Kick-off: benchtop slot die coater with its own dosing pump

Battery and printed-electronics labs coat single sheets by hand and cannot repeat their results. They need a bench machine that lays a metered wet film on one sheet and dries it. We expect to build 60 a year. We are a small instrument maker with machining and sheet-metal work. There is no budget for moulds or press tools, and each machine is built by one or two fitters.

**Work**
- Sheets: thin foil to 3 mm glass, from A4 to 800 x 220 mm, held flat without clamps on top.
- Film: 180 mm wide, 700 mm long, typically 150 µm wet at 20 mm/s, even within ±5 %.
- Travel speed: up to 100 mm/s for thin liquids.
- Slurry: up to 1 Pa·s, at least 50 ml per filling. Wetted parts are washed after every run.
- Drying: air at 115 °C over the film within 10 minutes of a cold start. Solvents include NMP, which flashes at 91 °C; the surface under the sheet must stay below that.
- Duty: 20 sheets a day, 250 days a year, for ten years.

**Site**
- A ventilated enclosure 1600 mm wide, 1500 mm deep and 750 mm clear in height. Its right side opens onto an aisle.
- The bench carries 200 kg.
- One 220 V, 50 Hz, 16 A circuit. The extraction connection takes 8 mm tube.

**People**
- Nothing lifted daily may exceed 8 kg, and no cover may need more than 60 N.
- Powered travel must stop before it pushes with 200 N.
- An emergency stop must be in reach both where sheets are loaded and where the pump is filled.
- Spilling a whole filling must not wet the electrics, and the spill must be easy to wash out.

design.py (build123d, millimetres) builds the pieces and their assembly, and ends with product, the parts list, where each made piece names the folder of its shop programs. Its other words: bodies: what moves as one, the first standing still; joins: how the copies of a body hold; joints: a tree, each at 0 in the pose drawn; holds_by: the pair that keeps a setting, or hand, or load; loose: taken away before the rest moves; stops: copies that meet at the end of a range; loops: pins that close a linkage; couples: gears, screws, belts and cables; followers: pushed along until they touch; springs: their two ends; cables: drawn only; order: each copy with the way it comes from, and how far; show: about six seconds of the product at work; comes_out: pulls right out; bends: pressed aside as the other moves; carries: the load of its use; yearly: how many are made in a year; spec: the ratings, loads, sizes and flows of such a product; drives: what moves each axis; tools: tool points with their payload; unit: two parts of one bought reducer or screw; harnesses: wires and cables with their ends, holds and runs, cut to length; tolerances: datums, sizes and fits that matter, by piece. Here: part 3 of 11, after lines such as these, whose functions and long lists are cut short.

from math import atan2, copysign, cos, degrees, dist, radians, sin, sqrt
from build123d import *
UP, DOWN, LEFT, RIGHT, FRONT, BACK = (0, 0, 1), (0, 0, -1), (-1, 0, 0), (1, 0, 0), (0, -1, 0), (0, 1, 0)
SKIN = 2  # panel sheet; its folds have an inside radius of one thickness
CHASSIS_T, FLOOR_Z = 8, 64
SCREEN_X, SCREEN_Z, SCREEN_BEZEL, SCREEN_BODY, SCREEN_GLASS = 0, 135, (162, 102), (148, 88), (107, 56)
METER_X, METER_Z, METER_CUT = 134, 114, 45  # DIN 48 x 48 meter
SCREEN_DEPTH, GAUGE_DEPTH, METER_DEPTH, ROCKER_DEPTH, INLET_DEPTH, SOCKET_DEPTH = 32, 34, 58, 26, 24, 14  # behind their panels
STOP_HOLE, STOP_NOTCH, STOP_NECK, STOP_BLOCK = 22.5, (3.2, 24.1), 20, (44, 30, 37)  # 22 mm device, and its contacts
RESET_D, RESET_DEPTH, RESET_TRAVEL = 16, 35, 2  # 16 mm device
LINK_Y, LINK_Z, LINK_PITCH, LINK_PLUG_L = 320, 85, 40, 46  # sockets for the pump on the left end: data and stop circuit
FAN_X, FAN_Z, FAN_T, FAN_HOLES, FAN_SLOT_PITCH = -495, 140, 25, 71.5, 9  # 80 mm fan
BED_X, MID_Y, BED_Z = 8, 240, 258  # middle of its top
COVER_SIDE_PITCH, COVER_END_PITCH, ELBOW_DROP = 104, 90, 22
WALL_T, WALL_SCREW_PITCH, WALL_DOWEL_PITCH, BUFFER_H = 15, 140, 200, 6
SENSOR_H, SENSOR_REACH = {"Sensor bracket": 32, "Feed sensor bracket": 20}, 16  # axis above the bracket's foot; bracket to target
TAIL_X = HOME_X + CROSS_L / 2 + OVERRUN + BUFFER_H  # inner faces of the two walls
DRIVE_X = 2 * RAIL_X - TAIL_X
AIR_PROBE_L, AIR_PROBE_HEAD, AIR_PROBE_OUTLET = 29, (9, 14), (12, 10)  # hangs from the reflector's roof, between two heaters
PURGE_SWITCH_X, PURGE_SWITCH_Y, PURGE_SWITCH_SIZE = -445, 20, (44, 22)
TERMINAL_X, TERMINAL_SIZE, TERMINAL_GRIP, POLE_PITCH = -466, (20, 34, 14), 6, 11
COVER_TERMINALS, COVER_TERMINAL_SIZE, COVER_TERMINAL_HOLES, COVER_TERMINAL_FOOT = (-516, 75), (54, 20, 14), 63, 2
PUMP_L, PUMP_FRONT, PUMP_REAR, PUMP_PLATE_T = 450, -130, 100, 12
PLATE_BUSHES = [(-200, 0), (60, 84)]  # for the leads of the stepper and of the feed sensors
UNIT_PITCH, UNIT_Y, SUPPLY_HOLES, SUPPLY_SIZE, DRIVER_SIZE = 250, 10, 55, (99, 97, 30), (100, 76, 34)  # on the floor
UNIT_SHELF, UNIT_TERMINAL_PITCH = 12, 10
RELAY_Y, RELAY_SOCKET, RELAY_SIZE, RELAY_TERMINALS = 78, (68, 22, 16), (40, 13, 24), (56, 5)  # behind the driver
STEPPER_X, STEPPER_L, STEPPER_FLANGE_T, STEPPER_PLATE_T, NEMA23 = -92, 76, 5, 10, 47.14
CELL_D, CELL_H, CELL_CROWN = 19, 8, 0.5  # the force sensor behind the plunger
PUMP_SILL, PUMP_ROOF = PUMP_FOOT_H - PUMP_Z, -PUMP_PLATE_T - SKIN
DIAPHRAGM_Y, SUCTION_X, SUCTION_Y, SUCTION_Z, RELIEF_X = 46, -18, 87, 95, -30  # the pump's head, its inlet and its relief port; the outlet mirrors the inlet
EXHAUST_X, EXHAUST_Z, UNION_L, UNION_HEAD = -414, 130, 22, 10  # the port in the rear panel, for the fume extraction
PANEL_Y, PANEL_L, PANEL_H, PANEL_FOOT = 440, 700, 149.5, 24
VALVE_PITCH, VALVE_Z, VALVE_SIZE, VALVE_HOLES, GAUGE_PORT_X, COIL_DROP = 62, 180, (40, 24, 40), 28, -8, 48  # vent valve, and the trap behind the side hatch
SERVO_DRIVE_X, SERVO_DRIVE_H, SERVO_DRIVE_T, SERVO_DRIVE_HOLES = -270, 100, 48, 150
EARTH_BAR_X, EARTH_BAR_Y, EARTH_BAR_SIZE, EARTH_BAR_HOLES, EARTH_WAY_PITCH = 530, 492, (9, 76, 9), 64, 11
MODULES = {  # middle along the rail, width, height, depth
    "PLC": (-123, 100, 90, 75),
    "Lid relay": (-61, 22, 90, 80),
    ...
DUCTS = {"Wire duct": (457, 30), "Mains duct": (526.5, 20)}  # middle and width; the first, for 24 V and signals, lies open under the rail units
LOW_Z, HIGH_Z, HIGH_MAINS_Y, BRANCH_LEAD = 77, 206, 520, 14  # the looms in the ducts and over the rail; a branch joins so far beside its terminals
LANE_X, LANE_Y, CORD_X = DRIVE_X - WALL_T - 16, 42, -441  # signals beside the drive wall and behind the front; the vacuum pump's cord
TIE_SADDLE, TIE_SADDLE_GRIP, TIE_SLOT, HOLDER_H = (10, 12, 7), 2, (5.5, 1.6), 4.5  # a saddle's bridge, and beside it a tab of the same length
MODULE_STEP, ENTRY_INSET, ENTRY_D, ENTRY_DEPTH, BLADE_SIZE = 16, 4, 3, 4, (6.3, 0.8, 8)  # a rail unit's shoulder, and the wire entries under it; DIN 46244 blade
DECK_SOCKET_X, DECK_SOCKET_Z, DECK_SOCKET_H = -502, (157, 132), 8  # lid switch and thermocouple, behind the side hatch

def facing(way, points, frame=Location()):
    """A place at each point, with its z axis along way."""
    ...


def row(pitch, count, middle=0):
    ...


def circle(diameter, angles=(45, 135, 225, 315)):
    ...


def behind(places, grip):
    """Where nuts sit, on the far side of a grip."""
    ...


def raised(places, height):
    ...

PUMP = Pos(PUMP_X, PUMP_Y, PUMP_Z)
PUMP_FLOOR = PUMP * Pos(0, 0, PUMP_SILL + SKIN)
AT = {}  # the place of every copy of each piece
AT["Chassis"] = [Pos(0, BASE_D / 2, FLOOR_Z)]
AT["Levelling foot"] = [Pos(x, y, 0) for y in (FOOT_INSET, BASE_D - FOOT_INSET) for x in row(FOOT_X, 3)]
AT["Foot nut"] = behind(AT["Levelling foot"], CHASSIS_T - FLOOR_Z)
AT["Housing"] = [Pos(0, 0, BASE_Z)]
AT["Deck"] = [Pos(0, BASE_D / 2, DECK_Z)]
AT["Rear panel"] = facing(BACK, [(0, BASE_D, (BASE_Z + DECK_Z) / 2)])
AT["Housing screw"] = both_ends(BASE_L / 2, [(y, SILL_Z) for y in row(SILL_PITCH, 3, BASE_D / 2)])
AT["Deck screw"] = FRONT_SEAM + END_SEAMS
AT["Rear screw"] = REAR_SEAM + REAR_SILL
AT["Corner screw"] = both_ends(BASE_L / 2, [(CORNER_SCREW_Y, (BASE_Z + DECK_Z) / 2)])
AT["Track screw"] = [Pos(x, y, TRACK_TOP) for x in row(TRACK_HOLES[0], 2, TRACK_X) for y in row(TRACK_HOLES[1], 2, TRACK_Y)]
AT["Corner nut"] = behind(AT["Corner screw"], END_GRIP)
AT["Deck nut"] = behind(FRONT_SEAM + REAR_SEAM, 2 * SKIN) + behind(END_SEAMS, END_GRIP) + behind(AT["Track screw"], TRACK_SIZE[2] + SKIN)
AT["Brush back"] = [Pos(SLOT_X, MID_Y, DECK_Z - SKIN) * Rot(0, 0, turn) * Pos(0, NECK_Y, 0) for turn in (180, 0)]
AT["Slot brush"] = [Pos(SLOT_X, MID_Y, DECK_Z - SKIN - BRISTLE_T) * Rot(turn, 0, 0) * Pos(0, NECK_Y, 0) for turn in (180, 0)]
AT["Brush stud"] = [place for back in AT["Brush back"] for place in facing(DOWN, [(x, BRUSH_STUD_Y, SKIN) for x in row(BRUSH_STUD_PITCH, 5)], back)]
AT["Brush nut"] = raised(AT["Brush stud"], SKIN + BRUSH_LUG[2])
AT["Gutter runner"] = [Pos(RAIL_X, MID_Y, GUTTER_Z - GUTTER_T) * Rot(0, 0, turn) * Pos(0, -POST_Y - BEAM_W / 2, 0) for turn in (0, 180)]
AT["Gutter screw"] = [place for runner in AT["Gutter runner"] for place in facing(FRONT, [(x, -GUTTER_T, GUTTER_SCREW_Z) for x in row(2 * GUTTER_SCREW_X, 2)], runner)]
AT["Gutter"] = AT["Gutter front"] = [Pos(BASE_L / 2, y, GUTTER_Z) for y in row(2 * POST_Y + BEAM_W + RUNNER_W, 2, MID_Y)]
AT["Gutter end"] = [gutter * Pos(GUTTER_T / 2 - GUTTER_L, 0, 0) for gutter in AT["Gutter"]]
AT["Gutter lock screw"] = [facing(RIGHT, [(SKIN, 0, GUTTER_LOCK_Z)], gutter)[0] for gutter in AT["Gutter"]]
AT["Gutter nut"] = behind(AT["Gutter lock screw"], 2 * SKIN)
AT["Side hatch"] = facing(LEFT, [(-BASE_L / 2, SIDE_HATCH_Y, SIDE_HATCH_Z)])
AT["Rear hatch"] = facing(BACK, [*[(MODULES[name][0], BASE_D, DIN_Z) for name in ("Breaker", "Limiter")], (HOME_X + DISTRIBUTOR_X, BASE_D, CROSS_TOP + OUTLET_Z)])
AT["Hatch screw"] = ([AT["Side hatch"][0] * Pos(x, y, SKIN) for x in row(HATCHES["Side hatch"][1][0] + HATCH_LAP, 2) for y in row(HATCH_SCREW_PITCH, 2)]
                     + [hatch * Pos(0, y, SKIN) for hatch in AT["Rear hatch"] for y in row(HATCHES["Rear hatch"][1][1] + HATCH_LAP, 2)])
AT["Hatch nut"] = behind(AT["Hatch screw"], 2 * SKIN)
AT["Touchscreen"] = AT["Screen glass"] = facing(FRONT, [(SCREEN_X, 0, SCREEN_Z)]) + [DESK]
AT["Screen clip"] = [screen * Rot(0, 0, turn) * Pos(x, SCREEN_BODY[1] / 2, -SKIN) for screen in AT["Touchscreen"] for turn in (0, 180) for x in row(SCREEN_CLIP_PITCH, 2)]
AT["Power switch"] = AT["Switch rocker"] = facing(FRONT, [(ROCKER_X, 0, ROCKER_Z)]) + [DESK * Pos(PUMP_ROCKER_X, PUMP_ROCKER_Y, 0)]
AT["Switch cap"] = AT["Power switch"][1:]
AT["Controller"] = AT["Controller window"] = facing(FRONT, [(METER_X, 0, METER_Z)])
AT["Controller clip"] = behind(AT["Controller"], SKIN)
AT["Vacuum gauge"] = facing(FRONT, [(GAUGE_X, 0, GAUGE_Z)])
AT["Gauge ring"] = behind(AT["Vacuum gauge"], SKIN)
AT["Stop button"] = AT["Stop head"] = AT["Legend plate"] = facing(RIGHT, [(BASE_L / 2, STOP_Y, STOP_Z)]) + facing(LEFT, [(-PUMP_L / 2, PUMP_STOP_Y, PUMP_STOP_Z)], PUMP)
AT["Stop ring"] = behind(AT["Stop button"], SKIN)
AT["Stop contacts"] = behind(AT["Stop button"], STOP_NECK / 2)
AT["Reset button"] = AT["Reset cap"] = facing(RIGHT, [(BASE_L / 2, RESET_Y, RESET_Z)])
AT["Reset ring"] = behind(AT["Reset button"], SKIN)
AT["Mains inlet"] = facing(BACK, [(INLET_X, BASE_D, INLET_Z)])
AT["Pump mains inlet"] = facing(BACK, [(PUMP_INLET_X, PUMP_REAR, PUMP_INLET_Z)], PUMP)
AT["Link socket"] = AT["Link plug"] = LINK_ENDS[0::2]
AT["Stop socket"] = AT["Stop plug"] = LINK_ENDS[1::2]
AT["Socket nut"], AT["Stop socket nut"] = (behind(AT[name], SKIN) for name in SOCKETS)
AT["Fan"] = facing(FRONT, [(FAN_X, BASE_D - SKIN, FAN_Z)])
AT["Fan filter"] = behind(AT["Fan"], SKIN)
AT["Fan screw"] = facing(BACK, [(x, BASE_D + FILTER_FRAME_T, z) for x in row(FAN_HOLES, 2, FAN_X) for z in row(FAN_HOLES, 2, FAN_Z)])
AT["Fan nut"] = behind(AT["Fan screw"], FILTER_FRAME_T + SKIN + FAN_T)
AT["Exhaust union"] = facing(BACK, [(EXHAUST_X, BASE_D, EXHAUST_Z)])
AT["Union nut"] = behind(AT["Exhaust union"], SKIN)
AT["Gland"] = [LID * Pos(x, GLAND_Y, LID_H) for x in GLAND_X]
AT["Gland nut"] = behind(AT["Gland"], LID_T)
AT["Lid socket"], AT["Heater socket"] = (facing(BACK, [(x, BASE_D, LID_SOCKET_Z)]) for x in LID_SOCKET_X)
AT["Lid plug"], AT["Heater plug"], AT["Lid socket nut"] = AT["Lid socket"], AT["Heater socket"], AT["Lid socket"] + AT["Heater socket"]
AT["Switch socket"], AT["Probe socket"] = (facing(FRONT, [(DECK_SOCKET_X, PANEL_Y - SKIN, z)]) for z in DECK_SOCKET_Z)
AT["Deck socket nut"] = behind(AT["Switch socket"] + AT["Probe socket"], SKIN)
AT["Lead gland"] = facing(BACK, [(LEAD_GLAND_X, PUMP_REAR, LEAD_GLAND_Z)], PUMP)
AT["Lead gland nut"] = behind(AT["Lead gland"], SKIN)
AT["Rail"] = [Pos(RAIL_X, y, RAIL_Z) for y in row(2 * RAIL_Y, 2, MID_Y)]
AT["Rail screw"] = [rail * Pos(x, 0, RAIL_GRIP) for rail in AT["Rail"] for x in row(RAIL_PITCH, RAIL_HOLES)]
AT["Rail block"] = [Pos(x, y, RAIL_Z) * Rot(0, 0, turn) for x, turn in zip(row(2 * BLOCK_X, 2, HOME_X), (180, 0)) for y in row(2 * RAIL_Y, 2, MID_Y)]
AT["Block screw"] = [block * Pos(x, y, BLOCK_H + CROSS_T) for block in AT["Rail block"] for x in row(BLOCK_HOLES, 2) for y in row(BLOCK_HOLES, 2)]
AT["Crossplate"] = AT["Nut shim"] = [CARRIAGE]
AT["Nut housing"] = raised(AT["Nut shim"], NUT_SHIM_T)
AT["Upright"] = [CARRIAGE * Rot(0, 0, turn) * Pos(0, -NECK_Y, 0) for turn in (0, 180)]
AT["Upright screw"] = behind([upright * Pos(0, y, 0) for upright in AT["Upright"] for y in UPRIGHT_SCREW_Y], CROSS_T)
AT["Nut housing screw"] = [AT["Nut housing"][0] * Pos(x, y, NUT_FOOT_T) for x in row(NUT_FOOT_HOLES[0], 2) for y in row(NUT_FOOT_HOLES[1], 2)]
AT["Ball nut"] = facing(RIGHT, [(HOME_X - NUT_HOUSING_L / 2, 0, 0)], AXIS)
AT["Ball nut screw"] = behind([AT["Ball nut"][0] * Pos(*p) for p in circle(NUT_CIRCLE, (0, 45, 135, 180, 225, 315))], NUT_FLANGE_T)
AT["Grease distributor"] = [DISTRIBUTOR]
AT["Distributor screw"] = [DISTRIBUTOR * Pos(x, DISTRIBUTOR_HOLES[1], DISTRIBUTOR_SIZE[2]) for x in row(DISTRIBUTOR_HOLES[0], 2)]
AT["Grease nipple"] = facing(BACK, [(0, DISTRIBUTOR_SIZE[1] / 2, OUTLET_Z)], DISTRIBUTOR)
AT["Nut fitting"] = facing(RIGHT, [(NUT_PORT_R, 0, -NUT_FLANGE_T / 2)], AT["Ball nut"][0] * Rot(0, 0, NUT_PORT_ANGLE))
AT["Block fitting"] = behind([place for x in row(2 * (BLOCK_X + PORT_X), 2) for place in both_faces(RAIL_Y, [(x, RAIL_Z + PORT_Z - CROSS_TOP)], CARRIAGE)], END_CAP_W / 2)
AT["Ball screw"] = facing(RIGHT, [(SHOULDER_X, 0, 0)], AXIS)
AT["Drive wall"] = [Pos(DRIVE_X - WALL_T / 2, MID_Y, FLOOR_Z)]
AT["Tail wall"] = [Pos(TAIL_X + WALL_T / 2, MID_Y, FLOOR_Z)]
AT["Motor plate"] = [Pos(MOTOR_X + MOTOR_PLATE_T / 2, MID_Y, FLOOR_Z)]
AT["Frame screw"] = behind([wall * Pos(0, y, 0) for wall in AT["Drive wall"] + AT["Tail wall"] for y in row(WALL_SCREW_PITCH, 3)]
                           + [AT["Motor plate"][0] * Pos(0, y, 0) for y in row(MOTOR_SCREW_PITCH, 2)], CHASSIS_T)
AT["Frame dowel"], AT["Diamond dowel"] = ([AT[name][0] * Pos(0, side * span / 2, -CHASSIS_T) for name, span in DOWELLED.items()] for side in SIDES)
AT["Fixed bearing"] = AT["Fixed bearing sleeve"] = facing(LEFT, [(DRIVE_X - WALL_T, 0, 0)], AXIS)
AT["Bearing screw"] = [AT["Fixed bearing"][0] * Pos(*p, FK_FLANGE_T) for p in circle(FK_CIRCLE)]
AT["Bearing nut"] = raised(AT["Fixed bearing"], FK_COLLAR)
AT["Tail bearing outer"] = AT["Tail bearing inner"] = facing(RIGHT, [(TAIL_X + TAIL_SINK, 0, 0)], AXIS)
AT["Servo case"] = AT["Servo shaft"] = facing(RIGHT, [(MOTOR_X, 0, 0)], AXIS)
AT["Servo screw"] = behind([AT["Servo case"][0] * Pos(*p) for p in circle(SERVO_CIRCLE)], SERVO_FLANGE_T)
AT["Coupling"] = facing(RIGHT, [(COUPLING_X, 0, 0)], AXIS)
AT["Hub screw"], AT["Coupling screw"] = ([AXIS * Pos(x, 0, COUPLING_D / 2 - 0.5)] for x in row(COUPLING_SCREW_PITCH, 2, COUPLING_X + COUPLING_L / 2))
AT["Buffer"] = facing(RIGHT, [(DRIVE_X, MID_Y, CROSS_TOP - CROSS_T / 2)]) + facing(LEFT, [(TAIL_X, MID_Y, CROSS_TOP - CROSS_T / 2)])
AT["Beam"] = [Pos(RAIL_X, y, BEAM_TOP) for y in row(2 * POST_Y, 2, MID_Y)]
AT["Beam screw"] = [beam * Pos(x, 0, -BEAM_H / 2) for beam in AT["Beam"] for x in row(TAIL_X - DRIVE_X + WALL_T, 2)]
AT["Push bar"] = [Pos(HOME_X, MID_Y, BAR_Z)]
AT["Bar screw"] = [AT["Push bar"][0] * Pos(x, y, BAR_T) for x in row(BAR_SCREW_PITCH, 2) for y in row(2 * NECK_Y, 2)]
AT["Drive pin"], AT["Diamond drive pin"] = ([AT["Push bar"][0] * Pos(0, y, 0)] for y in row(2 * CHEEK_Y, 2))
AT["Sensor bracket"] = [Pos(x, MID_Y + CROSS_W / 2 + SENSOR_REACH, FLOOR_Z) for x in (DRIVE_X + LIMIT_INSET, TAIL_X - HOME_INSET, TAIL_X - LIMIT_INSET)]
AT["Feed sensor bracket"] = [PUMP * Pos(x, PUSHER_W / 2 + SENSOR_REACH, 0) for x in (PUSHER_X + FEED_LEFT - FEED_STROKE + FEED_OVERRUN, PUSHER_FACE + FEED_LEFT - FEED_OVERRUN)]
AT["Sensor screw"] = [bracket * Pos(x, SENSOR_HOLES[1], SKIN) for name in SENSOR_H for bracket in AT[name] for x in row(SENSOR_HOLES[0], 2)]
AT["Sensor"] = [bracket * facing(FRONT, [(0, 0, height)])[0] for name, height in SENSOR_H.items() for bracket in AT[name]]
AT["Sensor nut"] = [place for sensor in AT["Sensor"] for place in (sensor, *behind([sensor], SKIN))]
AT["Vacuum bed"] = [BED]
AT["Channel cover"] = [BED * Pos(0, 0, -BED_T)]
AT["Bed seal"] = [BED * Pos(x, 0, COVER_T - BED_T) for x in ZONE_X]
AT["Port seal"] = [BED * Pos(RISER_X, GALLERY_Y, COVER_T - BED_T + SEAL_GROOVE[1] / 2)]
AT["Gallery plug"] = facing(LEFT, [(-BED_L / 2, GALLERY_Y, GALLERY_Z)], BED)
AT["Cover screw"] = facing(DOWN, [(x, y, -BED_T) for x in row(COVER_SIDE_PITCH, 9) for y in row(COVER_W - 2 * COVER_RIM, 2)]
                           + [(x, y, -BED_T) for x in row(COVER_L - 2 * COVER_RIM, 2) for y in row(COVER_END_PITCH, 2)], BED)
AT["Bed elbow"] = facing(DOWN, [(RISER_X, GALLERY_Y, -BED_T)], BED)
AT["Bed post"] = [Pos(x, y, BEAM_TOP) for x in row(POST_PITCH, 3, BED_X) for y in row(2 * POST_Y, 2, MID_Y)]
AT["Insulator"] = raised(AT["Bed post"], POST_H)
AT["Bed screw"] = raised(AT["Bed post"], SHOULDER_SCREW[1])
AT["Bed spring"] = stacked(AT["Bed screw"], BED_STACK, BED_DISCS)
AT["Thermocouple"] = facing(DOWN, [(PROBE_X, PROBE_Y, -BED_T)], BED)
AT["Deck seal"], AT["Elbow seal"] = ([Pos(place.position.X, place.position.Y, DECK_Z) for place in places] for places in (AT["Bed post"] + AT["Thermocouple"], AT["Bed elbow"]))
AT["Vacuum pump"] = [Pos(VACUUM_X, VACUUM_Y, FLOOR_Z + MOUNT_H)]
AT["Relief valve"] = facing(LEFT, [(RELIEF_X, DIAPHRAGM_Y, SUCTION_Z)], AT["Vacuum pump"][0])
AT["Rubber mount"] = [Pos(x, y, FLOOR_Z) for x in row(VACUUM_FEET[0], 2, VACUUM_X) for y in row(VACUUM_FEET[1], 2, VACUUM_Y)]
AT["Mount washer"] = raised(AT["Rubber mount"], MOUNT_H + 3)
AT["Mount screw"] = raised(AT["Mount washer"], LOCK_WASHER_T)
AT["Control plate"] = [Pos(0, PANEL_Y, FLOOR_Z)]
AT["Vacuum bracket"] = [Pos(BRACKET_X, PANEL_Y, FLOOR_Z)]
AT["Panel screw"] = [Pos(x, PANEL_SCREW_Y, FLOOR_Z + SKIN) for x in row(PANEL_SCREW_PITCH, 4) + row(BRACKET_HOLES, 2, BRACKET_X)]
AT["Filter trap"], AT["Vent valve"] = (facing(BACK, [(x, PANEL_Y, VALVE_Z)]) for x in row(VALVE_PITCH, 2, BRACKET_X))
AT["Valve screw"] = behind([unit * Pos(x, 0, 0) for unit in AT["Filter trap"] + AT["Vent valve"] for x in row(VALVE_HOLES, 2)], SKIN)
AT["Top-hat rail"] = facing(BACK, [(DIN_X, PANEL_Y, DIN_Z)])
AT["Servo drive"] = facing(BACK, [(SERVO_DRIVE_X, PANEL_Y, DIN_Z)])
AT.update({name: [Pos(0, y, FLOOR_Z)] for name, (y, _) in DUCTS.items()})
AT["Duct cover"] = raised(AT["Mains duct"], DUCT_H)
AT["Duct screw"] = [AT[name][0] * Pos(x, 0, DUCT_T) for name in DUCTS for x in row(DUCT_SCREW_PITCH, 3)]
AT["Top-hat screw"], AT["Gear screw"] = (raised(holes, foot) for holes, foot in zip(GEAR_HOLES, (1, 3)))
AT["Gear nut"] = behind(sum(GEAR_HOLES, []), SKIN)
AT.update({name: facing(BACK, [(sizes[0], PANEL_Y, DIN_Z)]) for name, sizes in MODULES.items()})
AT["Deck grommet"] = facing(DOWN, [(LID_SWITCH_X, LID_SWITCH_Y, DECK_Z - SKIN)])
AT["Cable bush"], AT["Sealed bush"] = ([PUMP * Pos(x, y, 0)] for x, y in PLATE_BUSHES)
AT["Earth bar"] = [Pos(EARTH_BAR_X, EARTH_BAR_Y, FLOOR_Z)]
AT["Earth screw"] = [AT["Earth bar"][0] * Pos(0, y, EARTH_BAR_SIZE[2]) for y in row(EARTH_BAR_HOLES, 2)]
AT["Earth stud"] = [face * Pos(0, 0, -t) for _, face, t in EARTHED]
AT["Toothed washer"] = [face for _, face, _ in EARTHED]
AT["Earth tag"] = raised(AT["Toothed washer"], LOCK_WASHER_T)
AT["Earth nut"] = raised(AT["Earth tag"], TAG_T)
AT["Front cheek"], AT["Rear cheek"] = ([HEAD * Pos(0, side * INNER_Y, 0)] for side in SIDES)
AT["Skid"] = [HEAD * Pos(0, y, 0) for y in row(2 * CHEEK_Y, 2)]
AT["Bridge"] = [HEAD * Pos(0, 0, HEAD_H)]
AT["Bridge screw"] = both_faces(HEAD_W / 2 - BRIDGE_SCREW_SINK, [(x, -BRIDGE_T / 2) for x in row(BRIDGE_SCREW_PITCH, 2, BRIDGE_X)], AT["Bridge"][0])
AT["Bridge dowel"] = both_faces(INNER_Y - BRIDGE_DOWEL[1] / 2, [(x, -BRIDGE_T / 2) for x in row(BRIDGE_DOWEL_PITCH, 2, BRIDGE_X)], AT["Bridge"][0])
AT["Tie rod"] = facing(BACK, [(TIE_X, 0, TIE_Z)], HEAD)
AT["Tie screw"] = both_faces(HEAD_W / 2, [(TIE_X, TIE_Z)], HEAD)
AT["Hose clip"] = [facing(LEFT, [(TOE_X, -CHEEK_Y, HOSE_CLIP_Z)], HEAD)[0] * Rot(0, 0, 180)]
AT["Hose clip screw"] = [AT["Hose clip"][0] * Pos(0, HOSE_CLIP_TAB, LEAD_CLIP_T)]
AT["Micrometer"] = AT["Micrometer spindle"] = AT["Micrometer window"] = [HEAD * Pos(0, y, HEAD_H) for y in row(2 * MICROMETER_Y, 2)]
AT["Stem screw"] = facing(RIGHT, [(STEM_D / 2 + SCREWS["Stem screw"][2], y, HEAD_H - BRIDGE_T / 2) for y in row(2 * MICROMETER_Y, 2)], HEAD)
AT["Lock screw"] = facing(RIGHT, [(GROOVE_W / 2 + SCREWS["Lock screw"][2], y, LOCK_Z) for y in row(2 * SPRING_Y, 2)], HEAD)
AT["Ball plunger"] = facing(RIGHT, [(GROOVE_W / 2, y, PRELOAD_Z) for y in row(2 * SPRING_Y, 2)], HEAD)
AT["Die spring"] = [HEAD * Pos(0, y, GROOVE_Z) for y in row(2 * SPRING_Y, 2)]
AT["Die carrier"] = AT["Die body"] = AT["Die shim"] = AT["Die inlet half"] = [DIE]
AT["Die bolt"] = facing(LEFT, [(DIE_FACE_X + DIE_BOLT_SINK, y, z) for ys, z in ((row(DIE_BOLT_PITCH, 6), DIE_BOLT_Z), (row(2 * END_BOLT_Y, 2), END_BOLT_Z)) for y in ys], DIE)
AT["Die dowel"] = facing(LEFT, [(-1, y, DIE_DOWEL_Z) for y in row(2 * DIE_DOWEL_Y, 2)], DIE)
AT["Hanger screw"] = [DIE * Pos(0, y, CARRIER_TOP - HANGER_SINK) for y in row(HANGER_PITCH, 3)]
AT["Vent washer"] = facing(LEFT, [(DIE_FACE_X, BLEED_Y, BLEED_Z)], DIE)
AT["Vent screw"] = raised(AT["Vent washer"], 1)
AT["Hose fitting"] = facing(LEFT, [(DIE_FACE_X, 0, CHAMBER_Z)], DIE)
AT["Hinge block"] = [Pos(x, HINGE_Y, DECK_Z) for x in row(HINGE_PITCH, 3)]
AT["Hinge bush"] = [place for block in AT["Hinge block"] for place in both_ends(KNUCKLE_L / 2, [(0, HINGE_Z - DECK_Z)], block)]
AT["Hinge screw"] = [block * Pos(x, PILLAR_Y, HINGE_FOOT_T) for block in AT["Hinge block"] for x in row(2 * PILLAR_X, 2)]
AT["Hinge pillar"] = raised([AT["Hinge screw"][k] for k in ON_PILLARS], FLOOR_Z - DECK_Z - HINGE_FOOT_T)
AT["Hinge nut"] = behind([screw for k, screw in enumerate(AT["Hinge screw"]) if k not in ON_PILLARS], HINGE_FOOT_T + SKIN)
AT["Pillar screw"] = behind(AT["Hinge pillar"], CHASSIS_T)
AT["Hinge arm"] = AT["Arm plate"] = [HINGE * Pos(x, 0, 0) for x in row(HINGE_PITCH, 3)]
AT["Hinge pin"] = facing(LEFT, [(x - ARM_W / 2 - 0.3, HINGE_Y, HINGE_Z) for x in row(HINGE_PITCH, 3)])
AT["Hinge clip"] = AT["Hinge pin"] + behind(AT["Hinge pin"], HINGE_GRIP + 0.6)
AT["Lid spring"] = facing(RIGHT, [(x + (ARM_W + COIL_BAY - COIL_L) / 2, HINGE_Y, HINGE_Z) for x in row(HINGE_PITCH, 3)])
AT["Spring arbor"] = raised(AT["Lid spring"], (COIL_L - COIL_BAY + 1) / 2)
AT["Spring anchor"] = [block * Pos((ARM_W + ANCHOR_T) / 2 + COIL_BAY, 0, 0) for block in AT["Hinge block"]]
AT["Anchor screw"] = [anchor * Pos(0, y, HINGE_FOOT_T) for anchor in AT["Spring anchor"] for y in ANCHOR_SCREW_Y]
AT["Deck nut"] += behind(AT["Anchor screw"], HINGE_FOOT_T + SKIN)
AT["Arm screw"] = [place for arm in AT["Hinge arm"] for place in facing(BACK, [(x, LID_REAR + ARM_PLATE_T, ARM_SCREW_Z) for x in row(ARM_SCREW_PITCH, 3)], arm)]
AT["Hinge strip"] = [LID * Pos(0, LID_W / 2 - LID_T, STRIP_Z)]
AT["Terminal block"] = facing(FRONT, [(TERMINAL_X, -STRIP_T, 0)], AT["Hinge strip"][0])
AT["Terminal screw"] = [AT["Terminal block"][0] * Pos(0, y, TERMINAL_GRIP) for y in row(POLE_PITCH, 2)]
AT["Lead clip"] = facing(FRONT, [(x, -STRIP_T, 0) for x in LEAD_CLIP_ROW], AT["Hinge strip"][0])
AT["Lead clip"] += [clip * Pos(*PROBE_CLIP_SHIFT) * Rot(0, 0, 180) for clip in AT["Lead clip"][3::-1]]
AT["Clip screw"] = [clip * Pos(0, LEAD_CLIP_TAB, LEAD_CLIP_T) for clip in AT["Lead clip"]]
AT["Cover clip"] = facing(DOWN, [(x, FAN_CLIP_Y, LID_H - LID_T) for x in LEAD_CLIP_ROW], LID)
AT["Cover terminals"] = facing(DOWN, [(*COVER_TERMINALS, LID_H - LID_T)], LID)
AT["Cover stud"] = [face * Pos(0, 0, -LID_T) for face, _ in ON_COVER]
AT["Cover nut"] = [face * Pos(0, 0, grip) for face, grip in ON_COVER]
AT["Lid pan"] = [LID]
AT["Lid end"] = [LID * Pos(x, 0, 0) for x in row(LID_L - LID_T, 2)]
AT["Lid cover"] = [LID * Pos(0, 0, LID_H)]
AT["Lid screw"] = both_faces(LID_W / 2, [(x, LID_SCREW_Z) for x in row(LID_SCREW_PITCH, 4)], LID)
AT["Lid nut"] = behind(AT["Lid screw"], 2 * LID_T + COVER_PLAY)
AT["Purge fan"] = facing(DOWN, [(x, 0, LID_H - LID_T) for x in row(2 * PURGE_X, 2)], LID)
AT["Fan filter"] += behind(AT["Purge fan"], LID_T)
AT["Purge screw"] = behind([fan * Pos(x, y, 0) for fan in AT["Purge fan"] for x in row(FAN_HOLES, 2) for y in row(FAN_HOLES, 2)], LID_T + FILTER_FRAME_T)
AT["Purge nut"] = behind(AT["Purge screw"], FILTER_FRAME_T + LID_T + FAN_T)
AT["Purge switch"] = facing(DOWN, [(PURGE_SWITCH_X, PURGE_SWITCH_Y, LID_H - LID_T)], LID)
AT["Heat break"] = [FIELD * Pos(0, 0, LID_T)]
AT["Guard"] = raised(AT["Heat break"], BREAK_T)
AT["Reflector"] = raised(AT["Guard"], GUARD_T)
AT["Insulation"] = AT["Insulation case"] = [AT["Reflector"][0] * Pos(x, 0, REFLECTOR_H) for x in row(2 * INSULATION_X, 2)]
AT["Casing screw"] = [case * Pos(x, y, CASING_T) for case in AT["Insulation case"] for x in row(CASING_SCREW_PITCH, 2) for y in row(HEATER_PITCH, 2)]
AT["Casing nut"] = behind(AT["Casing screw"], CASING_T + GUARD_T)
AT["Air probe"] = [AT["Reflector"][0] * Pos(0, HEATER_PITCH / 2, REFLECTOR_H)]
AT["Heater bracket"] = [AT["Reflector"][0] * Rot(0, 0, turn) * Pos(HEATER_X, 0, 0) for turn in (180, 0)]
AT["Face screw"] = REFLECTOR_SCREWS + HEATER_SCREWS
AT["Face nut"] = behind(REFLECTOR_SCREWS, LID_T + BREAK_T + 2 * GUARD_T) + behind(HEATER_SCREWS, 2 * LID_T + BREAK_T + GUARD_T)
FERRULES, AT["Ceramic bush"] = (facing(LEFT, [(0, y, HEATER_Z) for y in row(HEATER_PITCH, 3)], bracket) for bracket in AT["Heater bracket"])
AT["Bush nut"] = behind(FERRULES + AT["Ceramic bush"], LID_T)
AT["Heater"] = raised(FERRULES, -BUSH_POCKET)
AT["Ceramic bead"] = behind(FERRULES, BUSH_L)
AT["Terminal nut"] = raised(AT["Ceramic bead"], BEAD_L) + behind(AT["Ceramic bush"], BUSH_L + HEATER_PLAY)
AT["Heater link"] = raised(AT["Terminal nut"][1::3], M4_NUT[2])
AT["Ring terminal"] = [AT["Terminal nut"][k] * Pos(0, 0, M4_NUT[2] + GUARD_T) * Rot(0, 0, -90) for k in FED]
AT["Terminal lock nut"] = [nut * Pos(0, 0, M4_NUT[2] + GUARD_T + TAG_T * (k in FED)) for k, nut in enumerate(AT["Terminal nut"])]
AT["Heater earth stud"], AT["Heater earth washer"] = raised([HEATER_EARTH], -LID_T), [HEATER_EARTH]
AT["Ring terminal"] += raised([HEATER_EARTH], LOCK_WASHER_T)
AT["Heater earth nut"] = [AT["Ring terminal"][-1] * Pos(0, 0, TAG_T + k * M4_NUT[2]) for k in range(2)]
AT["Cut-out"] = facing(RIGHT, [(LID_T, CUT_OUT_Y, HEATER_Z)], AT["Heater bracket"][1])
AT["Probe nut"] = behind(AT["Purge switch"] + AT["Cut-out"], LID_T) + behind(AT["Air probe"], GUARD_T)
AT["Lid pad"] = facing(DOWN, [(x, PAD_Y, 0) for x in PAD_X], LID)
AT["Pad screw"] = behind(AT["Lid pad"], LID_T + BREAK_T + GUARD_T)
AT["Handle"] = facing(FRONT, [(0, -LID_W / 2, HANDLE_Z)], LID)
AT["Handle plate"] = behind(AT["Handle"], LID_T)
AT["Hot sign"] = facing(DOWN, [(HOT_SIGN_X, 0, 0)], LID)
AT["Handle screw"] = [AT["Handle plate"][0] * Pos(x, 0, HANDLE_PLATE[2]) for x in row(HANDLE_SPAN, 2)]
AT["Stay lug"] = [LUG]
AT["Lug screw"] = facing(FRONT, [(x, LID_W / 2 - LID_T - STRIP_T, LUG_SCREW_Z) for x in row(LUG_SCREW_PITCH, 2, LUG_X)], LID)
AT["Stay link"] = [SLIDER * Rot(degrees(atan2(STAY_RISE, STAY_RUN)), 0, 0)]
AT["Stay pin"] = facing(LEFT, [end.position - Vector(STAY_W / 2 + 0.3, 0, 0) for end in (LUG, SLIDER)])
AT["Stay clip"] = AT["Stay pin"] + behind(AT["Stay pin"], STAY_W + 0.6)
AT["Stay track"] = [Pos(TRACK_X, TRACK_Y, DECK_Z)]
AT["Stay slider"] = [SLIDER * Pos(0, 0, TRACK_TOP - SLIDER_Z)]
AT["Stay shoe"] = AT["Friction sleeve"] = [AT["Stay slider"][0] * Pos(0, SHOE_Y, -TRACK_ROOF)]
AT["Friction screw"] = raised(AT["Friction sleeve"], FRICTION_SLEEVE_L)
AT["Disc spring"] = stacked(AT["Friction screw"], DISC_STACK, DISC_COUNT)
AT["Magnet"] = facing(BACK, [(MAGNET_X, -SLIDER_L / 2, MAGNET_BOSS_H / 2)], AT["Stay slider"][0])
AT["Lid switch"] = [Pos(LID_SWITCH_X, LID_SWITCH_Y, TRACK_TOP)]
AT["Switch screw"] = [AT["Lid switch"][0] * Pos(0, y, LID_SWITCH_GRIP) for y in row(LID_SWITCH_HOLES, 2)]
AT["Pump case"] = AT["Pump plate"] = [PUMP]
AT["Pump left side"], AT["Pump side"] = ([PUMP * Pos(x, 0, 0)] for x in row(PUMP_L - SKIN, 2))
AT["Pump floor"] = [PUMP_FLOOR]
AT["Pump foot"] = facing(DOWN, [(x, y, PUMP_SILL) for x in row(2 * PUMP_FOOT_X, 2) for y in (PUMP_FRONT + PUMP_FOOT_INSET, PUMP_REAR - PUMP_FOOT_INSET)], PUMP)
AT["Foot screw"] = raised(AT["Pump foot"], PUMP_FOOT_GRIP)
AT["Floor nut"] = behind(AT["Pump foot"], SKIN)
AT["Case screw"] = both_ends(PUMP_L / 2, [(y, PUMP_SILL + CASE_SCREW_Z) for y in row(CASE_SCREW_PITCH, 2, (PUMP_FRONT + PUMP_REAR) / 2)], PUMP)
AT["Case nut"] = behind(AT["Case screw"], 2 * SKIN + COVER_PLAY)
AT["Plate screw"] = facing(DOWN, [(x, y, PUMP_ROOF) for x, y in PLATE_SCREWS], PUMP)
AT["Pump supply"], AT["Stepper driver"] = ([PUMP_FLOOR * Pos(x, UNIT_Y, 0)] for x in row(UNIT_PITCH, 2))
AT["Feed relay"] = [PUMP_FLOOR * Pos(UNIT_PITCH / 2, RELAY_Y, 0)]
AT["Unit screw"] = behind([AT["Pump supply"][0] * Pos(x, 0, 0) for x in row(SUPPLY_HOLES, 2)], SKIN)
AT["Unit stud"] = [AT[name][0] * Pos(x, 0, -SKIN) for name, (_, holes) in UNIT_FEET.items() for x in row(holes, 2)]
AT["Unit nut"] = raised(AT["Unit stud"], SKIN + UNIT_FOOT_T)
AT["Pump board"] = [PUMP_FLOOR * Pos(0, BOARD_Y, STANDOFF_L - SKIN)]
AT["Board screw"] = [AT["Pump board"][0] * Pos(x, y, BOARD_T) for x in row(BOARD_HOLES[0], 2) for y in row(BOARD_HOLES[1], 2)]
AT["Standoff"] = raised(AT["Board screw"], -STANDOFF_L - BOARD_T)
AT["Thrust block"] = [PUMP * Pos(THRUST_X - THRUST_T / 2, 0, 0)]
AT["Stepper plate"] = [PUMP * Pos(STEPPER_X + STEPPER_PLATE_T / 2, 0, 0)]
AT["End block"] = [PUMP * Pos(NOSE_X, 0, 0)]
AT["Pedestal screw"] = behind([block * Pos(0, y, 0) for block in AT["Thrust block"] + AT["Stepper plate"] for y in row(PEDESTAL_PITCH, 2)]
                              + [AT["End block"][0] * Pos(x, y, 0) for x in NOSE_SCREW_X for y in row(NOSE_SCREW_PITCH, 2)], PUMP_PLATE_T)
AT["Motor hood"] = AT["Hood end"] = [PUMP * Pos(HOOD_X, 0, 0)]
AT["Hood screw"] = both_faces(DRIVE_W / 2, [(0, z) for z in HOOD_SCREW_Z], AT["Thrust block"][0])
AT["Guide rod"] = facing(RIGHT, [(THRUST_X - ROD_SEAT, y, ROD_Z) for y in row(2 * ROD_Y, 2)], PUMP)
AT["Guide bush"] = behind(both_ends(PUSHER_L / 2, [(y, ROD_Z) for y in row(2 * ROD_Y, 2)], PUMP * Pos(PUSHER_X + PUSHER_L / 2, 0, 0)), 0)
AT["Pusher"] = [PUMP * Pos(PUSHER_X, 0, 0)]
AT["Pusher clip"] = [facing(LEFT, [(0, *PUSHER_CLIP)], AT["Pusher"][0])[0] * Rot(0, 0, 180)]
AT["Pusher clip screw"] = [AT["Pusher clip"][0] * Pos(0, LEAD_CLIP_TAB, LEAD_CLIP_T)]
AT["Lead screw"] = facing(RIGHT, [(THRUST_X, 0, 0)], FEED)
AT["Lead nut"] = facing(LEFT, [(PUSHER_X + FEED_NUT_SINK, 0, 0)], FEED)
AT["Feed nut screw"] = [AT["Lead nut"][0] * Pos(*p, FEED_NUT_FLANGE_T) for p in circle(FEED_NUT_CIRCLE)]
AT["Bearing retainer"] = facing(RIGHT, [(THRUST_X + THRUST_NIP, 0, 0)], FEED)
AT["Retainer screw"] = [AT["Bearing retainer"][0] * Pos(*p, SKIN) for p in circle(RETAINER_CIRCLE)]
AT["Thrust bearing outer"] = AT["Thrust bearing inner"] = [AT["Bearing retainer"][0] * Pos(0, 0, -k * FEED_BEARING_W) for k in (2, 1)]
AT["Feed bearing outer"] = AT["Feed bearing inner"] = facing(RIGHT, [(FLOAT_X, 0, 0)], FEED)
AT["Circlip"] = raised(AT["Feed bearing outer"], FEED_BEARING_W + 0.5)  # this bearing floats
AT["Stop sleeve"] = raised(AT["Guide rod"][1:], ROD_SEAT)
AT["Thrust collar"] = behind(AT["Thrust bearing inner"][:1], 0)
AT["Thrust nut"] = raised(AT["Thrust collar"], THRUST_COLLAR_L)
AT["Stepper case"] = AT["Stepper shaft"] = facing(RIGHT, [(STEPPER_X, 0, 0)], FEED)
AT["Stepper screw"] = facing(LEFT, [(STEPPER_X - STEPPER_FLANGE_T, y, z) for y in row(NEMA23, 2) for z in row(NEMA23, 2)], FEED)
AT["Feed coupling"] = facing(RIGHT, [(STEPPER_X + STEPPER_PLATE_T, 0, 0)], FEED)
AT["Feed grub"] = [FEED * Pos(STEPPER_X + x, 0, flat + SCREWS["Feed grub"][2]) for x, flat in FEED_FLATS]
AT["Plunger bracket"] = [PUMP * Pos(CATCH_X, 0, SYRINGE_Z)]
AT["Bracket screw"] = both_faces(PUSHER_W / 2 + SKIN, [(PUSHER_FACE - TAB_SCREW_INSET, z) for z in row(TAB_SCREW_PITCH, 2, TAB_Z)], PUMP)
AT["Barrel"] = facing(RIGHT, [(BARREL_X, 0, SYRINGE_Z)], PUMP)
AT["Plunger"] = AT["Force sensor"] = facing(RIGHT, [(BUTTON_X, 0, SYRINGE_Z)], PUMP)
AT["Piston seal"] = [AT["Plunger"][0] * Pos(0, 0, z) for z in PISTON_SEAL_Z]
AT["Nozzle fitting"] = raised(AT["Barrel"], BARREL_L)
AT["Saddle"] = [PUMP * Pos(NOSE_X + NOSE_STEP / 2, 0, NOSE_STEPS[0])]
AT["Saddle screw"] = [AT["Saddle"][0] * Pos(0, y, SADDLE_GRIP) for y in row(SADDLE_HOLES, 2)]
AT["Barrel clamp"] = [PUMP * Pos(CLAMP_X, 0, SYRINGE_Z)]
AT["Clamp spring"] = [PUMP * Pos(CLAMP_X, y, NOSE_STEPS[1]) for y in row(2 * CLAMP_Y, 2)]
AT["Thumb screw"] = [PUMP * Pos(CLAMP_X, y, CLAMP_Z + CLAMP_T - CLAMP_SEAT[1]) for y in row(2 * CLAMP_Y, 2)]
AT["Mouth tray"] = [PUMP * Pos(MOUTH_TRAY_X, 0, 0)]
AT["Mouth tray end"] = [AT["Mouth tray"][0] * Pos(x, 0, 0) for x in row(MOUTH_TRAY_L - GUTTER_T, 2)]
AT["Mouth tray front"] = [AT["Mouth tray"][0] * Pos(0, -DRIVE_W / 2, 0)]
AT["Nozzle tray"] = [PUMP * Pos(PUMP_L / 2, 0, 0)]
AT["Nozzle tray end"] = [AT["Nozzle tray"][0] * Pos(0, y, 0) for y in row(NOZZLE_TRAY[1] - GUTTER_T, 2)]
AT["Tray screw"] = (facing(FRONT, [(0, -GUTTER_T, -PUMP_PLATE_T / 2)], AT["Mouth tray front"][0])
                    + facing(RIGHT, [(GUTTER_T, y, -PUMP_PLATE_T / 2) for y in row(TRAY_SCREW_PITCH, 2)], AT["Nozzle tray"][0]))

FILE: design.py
# Wiring
def tie(piece, at, way, along, bundle, frame=Location()):
    """A tie point on a piece: its place, with z off the face and x along the bundle."""
    return piece, frame * Location(Plane(at, along, way)), bundle


TIES = {
    **{f"side {k}": tie("Chassis", (LANE_X, y, FLOOR_Z), UP, FRONT, 10) for k, y in enumerate((400, 305, 190, 90), 1)},
    **{f"front {k}": tie("Chassis", (x, LANE_Y, FLOOR_Z), UP, RIGHT, 10) for k, x in enumerate((-350, -220, -90, 40, 260, 370, 480), 1)},
    **{f"cord {k}": tie("Chassis", (CORD_X, y, FLOOR_Z), UP, FRONT, 6.5) for k, y in enumerate((408, 270), 1)},
    "cord": tie("Chassis", (-385, DUCTS["Mains duct"][0], FLOOR_Z), UP, LEFT, 6.5),
    **{name: tie("Chassis", (-505, y, FLOOR_Z), UP, LEFT, 5.5) for name, y in zip(("link", "stop link"), row(LINK_PITCH, 2, LINK_Y))},
    "cord turn": tie("Chassis", (-455, 503, FLOOR_Z), UP, FRONT, 6.5),
    "vacuum set": tie("Chassis", (-405, 478, FLOOR_Z), UP, LEFT, 8),
    "right": tie("Chassis", (430, DUCTS["Wire duct"][0], FLOOR_Z), UP, RIGHT, 9),
    "feeder": tie("Chassis", (430, 484, FLOOR_Z), UP, RIGHT, 12),
    **{f"rail {k}": tie("Control plate", (x, PANEL_Y, HIGH_Z - 1), BACK, RIGHT, 8) for k, x in enumerate((-165, -75, 68, 165), 1)},
    **{name: tie("Drive wall", (DRIVE_X - WALL_T, y, z), LEFT, BACK, d)
       for name, y, z, d in (("motor", 385, 106, 7.5), ("encoder", 385, 124, 6), ("exhaust", 365, 164, 8), ("deck", 300, 150, 4.5), ("bed", 300, 165, 3))},
    **{f"wall {k}": tie("Tail wall", (TAIL_X, y, z), LEFT, FRONT, 11) for k, (y, z) in enumerate(((380, 122), (MID_Y, 148), (100, 120)), 1)},
    **{f"stop {k}": tie("Tail wall", (TAIL_X, y, 164), LEFT, FRONT, 5.5) for k, y in enumerate((370, 225), 1)},
    "reset": tie("Tail wall", (TAIL_X, 125, 137), LEFT, FRONT, 3),
    **{f"stepper {k}": tie("Pump case", (x, 18, PUMP_ROOF), DOWN, RIGHT, 5, PUMP) for k, x in enumerate((-135, 0, 135), 1)},
    **{f"pump mains {k}": tie("Pump case", (x, -25, PUMP_ROOF), DOWN, RIGHT, 6.5, PUMP) for k, x in enumerate((-80, 60), 1)},
    **{name: tie("Pump case", (x, PUMP_REAR - SKIN, z), FRONT, along, d, PUMP) for name, x, z, along, d in (
        ("stepper 4", 190, -70, DOWN, 5), ("feed sensors", PLATE_BUSHES[1][0], -55, DOWN, 7), ("pump link 1", -15, -100, RIGHT, 4), ("pump link 2", 115, -100, RIGHT, 3))},
    **{f"floor {k}": tie("Pump floor", (x, 82, 0), UP, RIGHT, 5.5, PUMP_FLOOR) for k, x in enumerate((-72, 25), 1)},
}
SCREWED, STUCK = ([name for name, (piece, *_) in TIES.items() if piece.startswith("Pump") == in_pump] for in_pump in (False, True))
AT["Harness saddle"], AT["Cable holder"] = ([TIES[name][1] for name in names] for names in (SCREWED, STUCK))
AT["Harness screw"] = [saddle * Pos(TIE_SADDLE[0], 0, TIE_SADDLE_GRIP) for saddle in AT["Harness saddle"]]
AT["Gear nut"] += behind([place * Pos(TIE_SADDLE[0], 0) for piece, place, _ in TIES.values() if piece == "Control plate"], SKIN)
FERRULE, BLADE = "ferrule", "spade 6.3"


def face(way, *at):
    return facing(way, [at])[0]


def pins(place, pitch, *tiers):
    """The place of each pin, from its tiers of names; a dash is a way that stays free."""
    return {name: place * Pos(x, y, 0) for tier, y in zip(tiers, row(pitch[1], len(tiers))) for name, x in zip(tier.split(), row(pitch[0], len(tier.split()))) if name != "-"}


def clamps(unit, side, x, pitch, *tiers, inset=0):
    """Wire entries in the top (1) or bottom (-1) of a rail unit, named from the left, x beside its middle."""
    _, _, height, depth = MODULES[unit]
    tier_pitch = 2 * ENTRY_INSET
    at = (-x, side * height / 2, depth - MODULE_STEP - ENTRY_INSET * len(tiers) - inset)
    return unit + "-1", FERRULE, Location(Plane(at, LEFT, (0, side, 0))), (pitch, tier_pitch), *tiers


# Groups of terminals: copy, kind of end, place on the piece that looks the way the wires leave, and for single wires their pitches and tiers
MAINS_ABOVE = {
    "heater contactor in": clamps("Heater contactor", 1, 4, 9, "1 3"),
    "contactor in": clamps("Contactor", 1, 0, 8, "1 3 5 7"),
    "breaker in": clamps("Breaker", 1, 0, 18, "1 N"),
    "mains upper": clamps("Terminal strip", 1, -5.3, 5.3, "F3 F4 L N1 N2 N3"),
}
MAINS_BELOW = {
    "drive mains": ("Servo drive-1", "pluggable 5.08 3", Pos(0, -36, SERVO_DRIVE_T)),
    "heater relay load": clamps("Heater relay", -1, 0, 10, "L1 T1"),
    "pump relay contact": clamps("Pump relay", -1, 0, 7, "11 14"),
    "heater contactor out": clamps("Heater contactor", -1, 4, 9, "2 4"),
    "supply in": clamps("Supply", -1, 0, 7, "L N"),
    "contactor out": clamps("Contactor", -1, 0, 8, "2 4 6 8"),
    "breaker out": clamps("Breaker", -1, 0, 18, "2 N"),
    "mains lower": clamps("Terminal strip", -1, -10.6, 5.3, "F1 F2 - - L N1 N2 N3"),
    "earth terminals": clamps("Terminal strip", -1, 21.2, 5.3, "1 2 3 4"),
}
CONTROL_ABOVE = {
    "PLC inputs": clamps("PLC", 1, -22, 5, "X0 X1 X2 X3 X4 X5"),
    "PLC supply": clamps("PLC", 1, 20, 5, "C0 C1 COM M L"),
    "lid relay upper": clamps("Lid relay", 1, 0, 5, "A1 A2 13", "S33 S34 Y32"),
    "control upper": clamps("Control terminals", 1, 0, 3.5, "P1 P2 P3 P4 P5 P6 P7", "M1 M2 M3 M4 M5 M6 M7", "P8 P9 P10 - M8 M9 M10", inset=-4),
    "heater relay input": clamps("Heater relay", 1, 0, 10, "A1 A2"),
    "pump relay coil": clamps("Pump relay", 1, 0, 7, "A1 A2"),
    "heater contactor upper": clamps("Heater contactor", 1, -6, 6, "A2 21 22", inset=12),
    "run-on in": clamps("Run-on module", 1, 0, 7, "P M"),
    "supply out": clamps("Supply", 1, 0, 7, "P1 P2 M1 M2"),
    "contactor upper": clamps("Contactor", 1, 0, 6, "A2", inset=12),
    "limiter supply": clamps("Limiter", 1, 0, 7, "A1 A2"),
    "safety relay upper": clamps("Safety relay", 1, 0, 5, "A1 A2 -", "13 23 Y32"),
}
CONTROL_BELOW = {
    "drive control": ("Servo drive-1", "pluggable 3.81 6", Pos(-50, -36, SERVO_DRIVE_T)),
    "PLC ports": clamps("PLC", -1, -32, 5, "A1 B1 SG A2 B2"),
    "PLC outputs": clamps("PLC", -1, 18, 5, "Y0 Y1 Y2 Y3 Y4 C5 Y5"),
    "lid relay lower": clamps("Lid relay", -1, 0, 5, "S11 S12 S21 S22", "- 14 - -"),
    "control lower": clamps("Control terminals", -1, 0, 3.5, "T1 T2 T3 T4 E1 E2 E3", "M1 M2 M3 M4 M5 M6 M7", "P1 P2 P3 P4 P5 P6 P7", inset=-4),
    "heater contactor lower": clamps("Heater contactor", -1, -11, 6, "A1", inset=8),
    "run-on out": clamps("Run-on module", -1, 0, 7, "P M"),
    "contactor lower": clamps("Contactor", -1, -12, 6, "A1", inset=8),
    "limiter lower": clamps("Limiter", -1, 0, 5, "KP KN 11 14"),
    "safety relay lower": clamps("Safety relay", -1, 0, 5, "S11 S12 S21 S22", "S33 S34 14 24"),
}
SOCKET_BACK, SUPPLY_SHELF = face(DOWN, 0, 0, -SOCKET_DEPTH), ((SUPPLY_SIZE[1] - UNIT_SHELF) / 2, SUPPLY_SIZE[2] / 2)
TERMINALS = {
    **MAINS_ABOVE, **MAINS_BELOW, **CONTROL_ABOVE, **CONTROL_BELOW,
    **{prefix + name: (f"{piece}-{k}", *rest) for k, prefix in ((1, ""), (2, "pump ")) for name, piece, *rest in (
        ("rocker", "Power switch", BLADE, face(DOWN, 0, 0, -ROCKER_DEPTH), (11, 12), "1 4", "2 5"),
        ("screen", "Touchscreen", "pluggable 3.81 4", face(LEFT, -SCREEN_BODY[0] / 2, -32, -22)),
        ("stop button", "Stop contacts", "screw", Pos(0, 0, STOP_BLOCK[2]), (STOP_BLOCK[0] - 12, 2 * STOP_BLOCK[1] / 3), "11 12", "21 22"),
        ("link socket", "Link socket", "solder", SOCKET_BACK, (2, 2), "1 - 2", "5", "4 - 3"),
        ("stop socket", "Stop socket", "solder", SOCKET_BACK, (3, 2), "1 3", "2 4"))},
    "inlet": ("Mains inlet-1", BLADE, face(DOWN, 0, -4, -INLET_DEPTH), (13, 0), "L N"),
    "inlet earth": ("Mains inlet-1", BLADE, face(DOWN, 0, 4, -INLET_DEPTH), (0, 0), "1"),
    "controller supply": ("Controller-1", FERRULE, face(RIGHT, METER_CUT / 2, 0, 8 - METER_DEPTH), (6, 0), "L N"),
    "controller": ("Controller-1", FERRULE, face(LEFT, -METER_CUT / 2, 0, 8 - METER_DEPTH), (5, 0), "A B1 B2 FE OP OM AL1 AL2"),
    "reset button": ("Reset button-1", "solder", face(DOWN, 0, 0, -RESET_DEPTH), (6, 0), "13 14"),
    "valve": ("Vent valve-1", BLADE, face(FRONT, 0, -COIL_DROP, VALVE_SIZE[2] / 2), (11, 0), "1 2"),
    "heater socket": ("Heater socket-1", "lead", SOCKET_BACK, (5, 4), "1 3", "PE"),
    "lid socket": ("Lid socket-1", "solder", SOCKET_BACK, (2.5, 2.5), "1 - 2", "7 8 3", "6 5 4"),
    "switch socket": ("Switch socket-1", "solder", SOCKET_BACK, (3, 2), "1 3", "2 4"),
    "probe socket": ("Probe socket-1", "lead", SOCKET_BACK),
    "drive motor": ("Servo drive-1", "pluggable 5.08 4", face(RIGHT, 69, -34, 14)),
    "drive encoder": ("Servo drive-1", "D-sub 9", face(RIGHT, 69, -30, 35)),
    **{name: ("Servo case-1", "lead", face(RIGHT, 40, 0, z)) for name, z in (("servo", -44), ("servo encoder", -64))},
    "vacuum pump": ("Vacuum pump-1", "lead", face(RIGHT, 31, DIAPHRAGM_Y, 41)),
    "fan": ("Fan-1", "lead", face(FRONT, -25, -40, FAN_T / 2)),
    **{f"{name} sensor": (f"Sensor-{k}", "lead", face(DOWN, 0, 0, 1 - SENSOR_REACH)) for k, name in enumerate(("left", "home", "right", "full", "empty"), 1)},
    "lid switch": ("Lid switch-1", "lead", face(DOWN, 0, 0, 0)),
    "thermocouple": ("Thermocouple-1", "lead", Pos(0, 0, 14)),
    "switch plug": ("Switch socket-1", "M8 4", Pos(0, 0, DECK_SOCKET_H)),
    "probe plug": ("Probe socket-1", "M8 3", Pos(0, 0, DECK_SOCKET_H)),
    **{f"earth bar {k}": ("Earth bar-1", FERRULE, face(way, way[0] * EARTH_BAR_SIZE[0] / 2, y, EARTH_BAR_SIZE[2] / 2))
       for k, (way, y) in enumerate(zip((LEFT, RIGHT, LEFT, LEFT, LEFT), row(EARTH_WAY_PITCH, 5)), 1)},
    # Lid
    **{name: ("Terminal block-1", FERRULE, face(way, way[0] * TERMINAL_SIZE[0] / 2, y, TERMINAL_SIZE[2] / 2), (POLE_PITCH, 0), poles)
       for name, way, y, poles in (("block", LEFT, 0, "N L PE"), ("block neutral", RIGHT, POLE_PITCH, "1"), ("block live", RIGHT, 0, "1"), ("block earth", RIGHT, -POLE_PITCH, "1"))},
    **{name: ("Cut-out-1", BLADE, Pos(x, 0, 12) * Rot(0, 0, 90), (0, 0), "1") for name, x in (("cut-out in", 5), ("cut-out out", -5))},
    **{name: ("Cover terminals-1", FERRULE, Pos(x, y, COVER_TERMINAL_SIZE[2]), (5, 0), ways) for name, x, y, ways in (
        ("cover ways", 0, -5, "1 2 3 4 5 6 7 8 - -"), ("left fan ways", -20, 5, "1 2"), ("purge ways", -10, 5, "3 4"), ("probe ways", 5, 5, "5 6 7 8"), ("right fan ways", 20, 5, "1 2"))},
    **{f"{side} fan": (f"Purge fan-{k}", "lead", face(FRONT, -22, -40, FAN_T / 2)) for k, side in ((1, "left"), (2, "right"))},
    "purge switch": ("Purge switch-1", BLADE, Pos(0, 0, PURGE_SWITCH_SIZE[1]), (11, 0), "1 2"),
    "air probe": ("Air probe-1", "lead", face(BACK, 0, *AIR_PROBE_OUTLET)),
    # Pump
    "pump inlet": ("Pump mains inlet-1", BLADE, face(DOWN, 0, 3, -INLET_DEPTH), (14, 0), "L N"),
    "pump inlet earth": ("Pump mains inlet-1", BLADE, face(DOWN, 0, -8, -INLET_DEPTH), (0, 0), "1"),
    **{name: ("Pump supply-1", "fork", face(BACK, k * UNIT_TERMINAL_PITCH, *SUPPLY_SHELF), (UNIT_TERMINAL_PITCH, 0), poles)
       for name, k, poles in (("pump supply earth", -3, "1"), ("pump supply in", -1.5, "L N"), ("pump supply out", 1.5, "P1 P2 M1 M2"))},
    **{name: ("Stepper driver-1", plug, Pos(x, DRIVER_SIZE[1] / 2 - 9, DRIVER_SIZE[2]))
       for name, x, plug in (("driver pulses", -32, "pluggable 3.81 4"), ("driver supply", -2, "pluggable 5.08 2"), ("driver motor", 30, "pluggable 5.08 4"))},
    **{name: ("Feed relay-1", FERRULE, face(way, way[0] * RELAY_SOCKET[0] / 2, 0, RELAY_SOCKET[2] - 3), (RELAY_TERMINALS[1], 0), poles)
       for name, way, poles in (("feed relay contacts", LEFT, "13 14 23 24"), ("feed relay coil", RIGHT, "A1 A2"))},
    "stepper": ("Stepper case-1", "lead", face(DOWN, 0, 0, -STEPPER_L)),
    "force sensor": ("Force sensor-1", "lead", face(DOWN, 0, 0, -CELL_H)),
    # Vacuum hoses
    "bed port": ("Bed elbow-1", "fitting", face(LEFT, -24, 0, ELBOW_DROP)),
    **{name: (f"{piece}-1", "fitting", place * Pos(0, 0, 6)) for name, piece, place in (
        ("trap in", "Filter trap", face(DOWN, 0, 0, 0)), ("trap out", "Filter trap", face(LEFT, -VALVE_SIZE[0] / 2, 0, VALVE_SIZE[2] / 2)),
        ("trap branch", "Filter trap", Pos(GAUGE_PORT_X, 0, VALVE_SIZE[2])),
        ("valve in", "Vent valve", face(RIGHT, VALVE_SIZE[0] / 2, 0, VALVE_SIZE[2] / 2)), ("valve out", "Vent valve", face(DOWN, 0, 0, 0)),
        ("suction port", "Vacuum pump", face(BACK, SUCTION_X, SUCTION_Y, SUCTION_Z)), ("outlet port", "Vacuum pump", face(BACK, -SUCTION_X, SUCTION_Y, SUCTION_Z)),
        ("exhaust port", "Exhaust union", face(DOWN, 0, 0, -UNION_L)))},
    "gauge": ("Vacuum gauge-1", "fitting", face(DOWN, 0, 0, -GAUGE_DEPTH)),
}


def place_of(copy):
    name, _, number = copy.rpartition("-")
    return AT[name][int(number) - 1]


def spot(name):
    """Where a group of terminals lies in the product."""
    copy, _, place, *_ = TERMINALS[name]
    return place_of(copy) * place


# ---------------------------------------------------------------- features
CUT = Mode.SUBTRACT


def outline(corners):
    """A sketch through corners (u, v), or (u, v, radius) where they are rounded."""
    with BuildSketch(mode=Mode.PRIVATE) as sketch:
        Polygon(*[corner[:2] for corner in corners], align=None)
        for u, v, *radius in corners:
            if radius:
                fillet(sketch.vertices().sort_by_distance((u, v, 0))[0], radius[0])
    return sketch.sketch


def rectangle(length, width, radius=None, u=0, v=0):
    return [(u + a * length / 2, v + b * width / 2, *([radius] if radius else [])) for a, b in ((-1, -1), (1, -1), (1, 1), (-1, 1))]


def folded(path, t, radius=None):
    """The section of a bent sheet that lies to the left of path."""
    radius = radius or t
    points = [Vector(*p) for p in path]
    ways = [(b - a).normalized() for a, b in zip(points, points[1:])]
    near, far = [], []
    for point, before, after in zip(points, ways[:1] + ways, ways + ways[-1:]):
        other = point + Vector(-before.Y - after.Y, before.X + after.X) * (t / (1 + before.dot(after)))
        turn = before.cross(after).Z
        radii = ([], []) if abs(turn) < 1e-9 else ([radius + t], [radius])[:: 1 if turn > 0 else -1]
        near.append((point.X, point.Y, *radii[0]))
        far.append((other.X, other.Y, *radii[1]))
    return near + far[::-1]


def prism(axis, corners, start, end, mode=Mode.ADD):
    """Extrudes an outline along "X" (drawn in y, z), "Y" (in x, z) or "Z" (in x, y)."""
    plane, way = {"X": (Plane.YZ, RIGHT), "Y": (Plane.XZ, BACK), "Z": (Plane.XY, UP)}[axis]
    extrude(Pos(Vector(way) * start) * (plane * outline(corners)), end - start, dir=way, mode=mode)


def block(xs, ys, zs, mode=Mode.ADD):
    with Locations((min(xs), min(ys), min(zs))):
        Box(*(abs(b - a) for a, b in (xs, ys, zs)), align=Align.MIN, mode=mode)


def about(width, middle=0):
    return middle - width / 2, middle + width / 2


def rod(d, start, end, places=(Location(),), mode=Mode.ADD):
    """A cylinder along the z axis of each place."""
    with Locations(*raised(places, (start + end) / 2)):
        Cylinder(d / 2, abs(end - start), mode=mode)


def bore(d, start, end, places=(Location(),)):
    rod(d, start, end, places, CUT)


def turned(profile, mode=Mode.ADD):
    """Revolves corners (diameter, z) about the z axis."""
    revolve(Plane.XZ * outline([(d / 2, *rest) for d, *rest in profile]), Axis.Z, mode=mode)


def hexagon(flats, start, end, mode=Mode.ADD):
    prism("Z", circle(flats / cos(radians(30)), range(0, 360, 60)), start, end, mode)


def on(piece, name):
    """The places of the named copies, in the coordinates of piece."""
    return [AT[piece][0].inverse() * place for place in AT[name]]
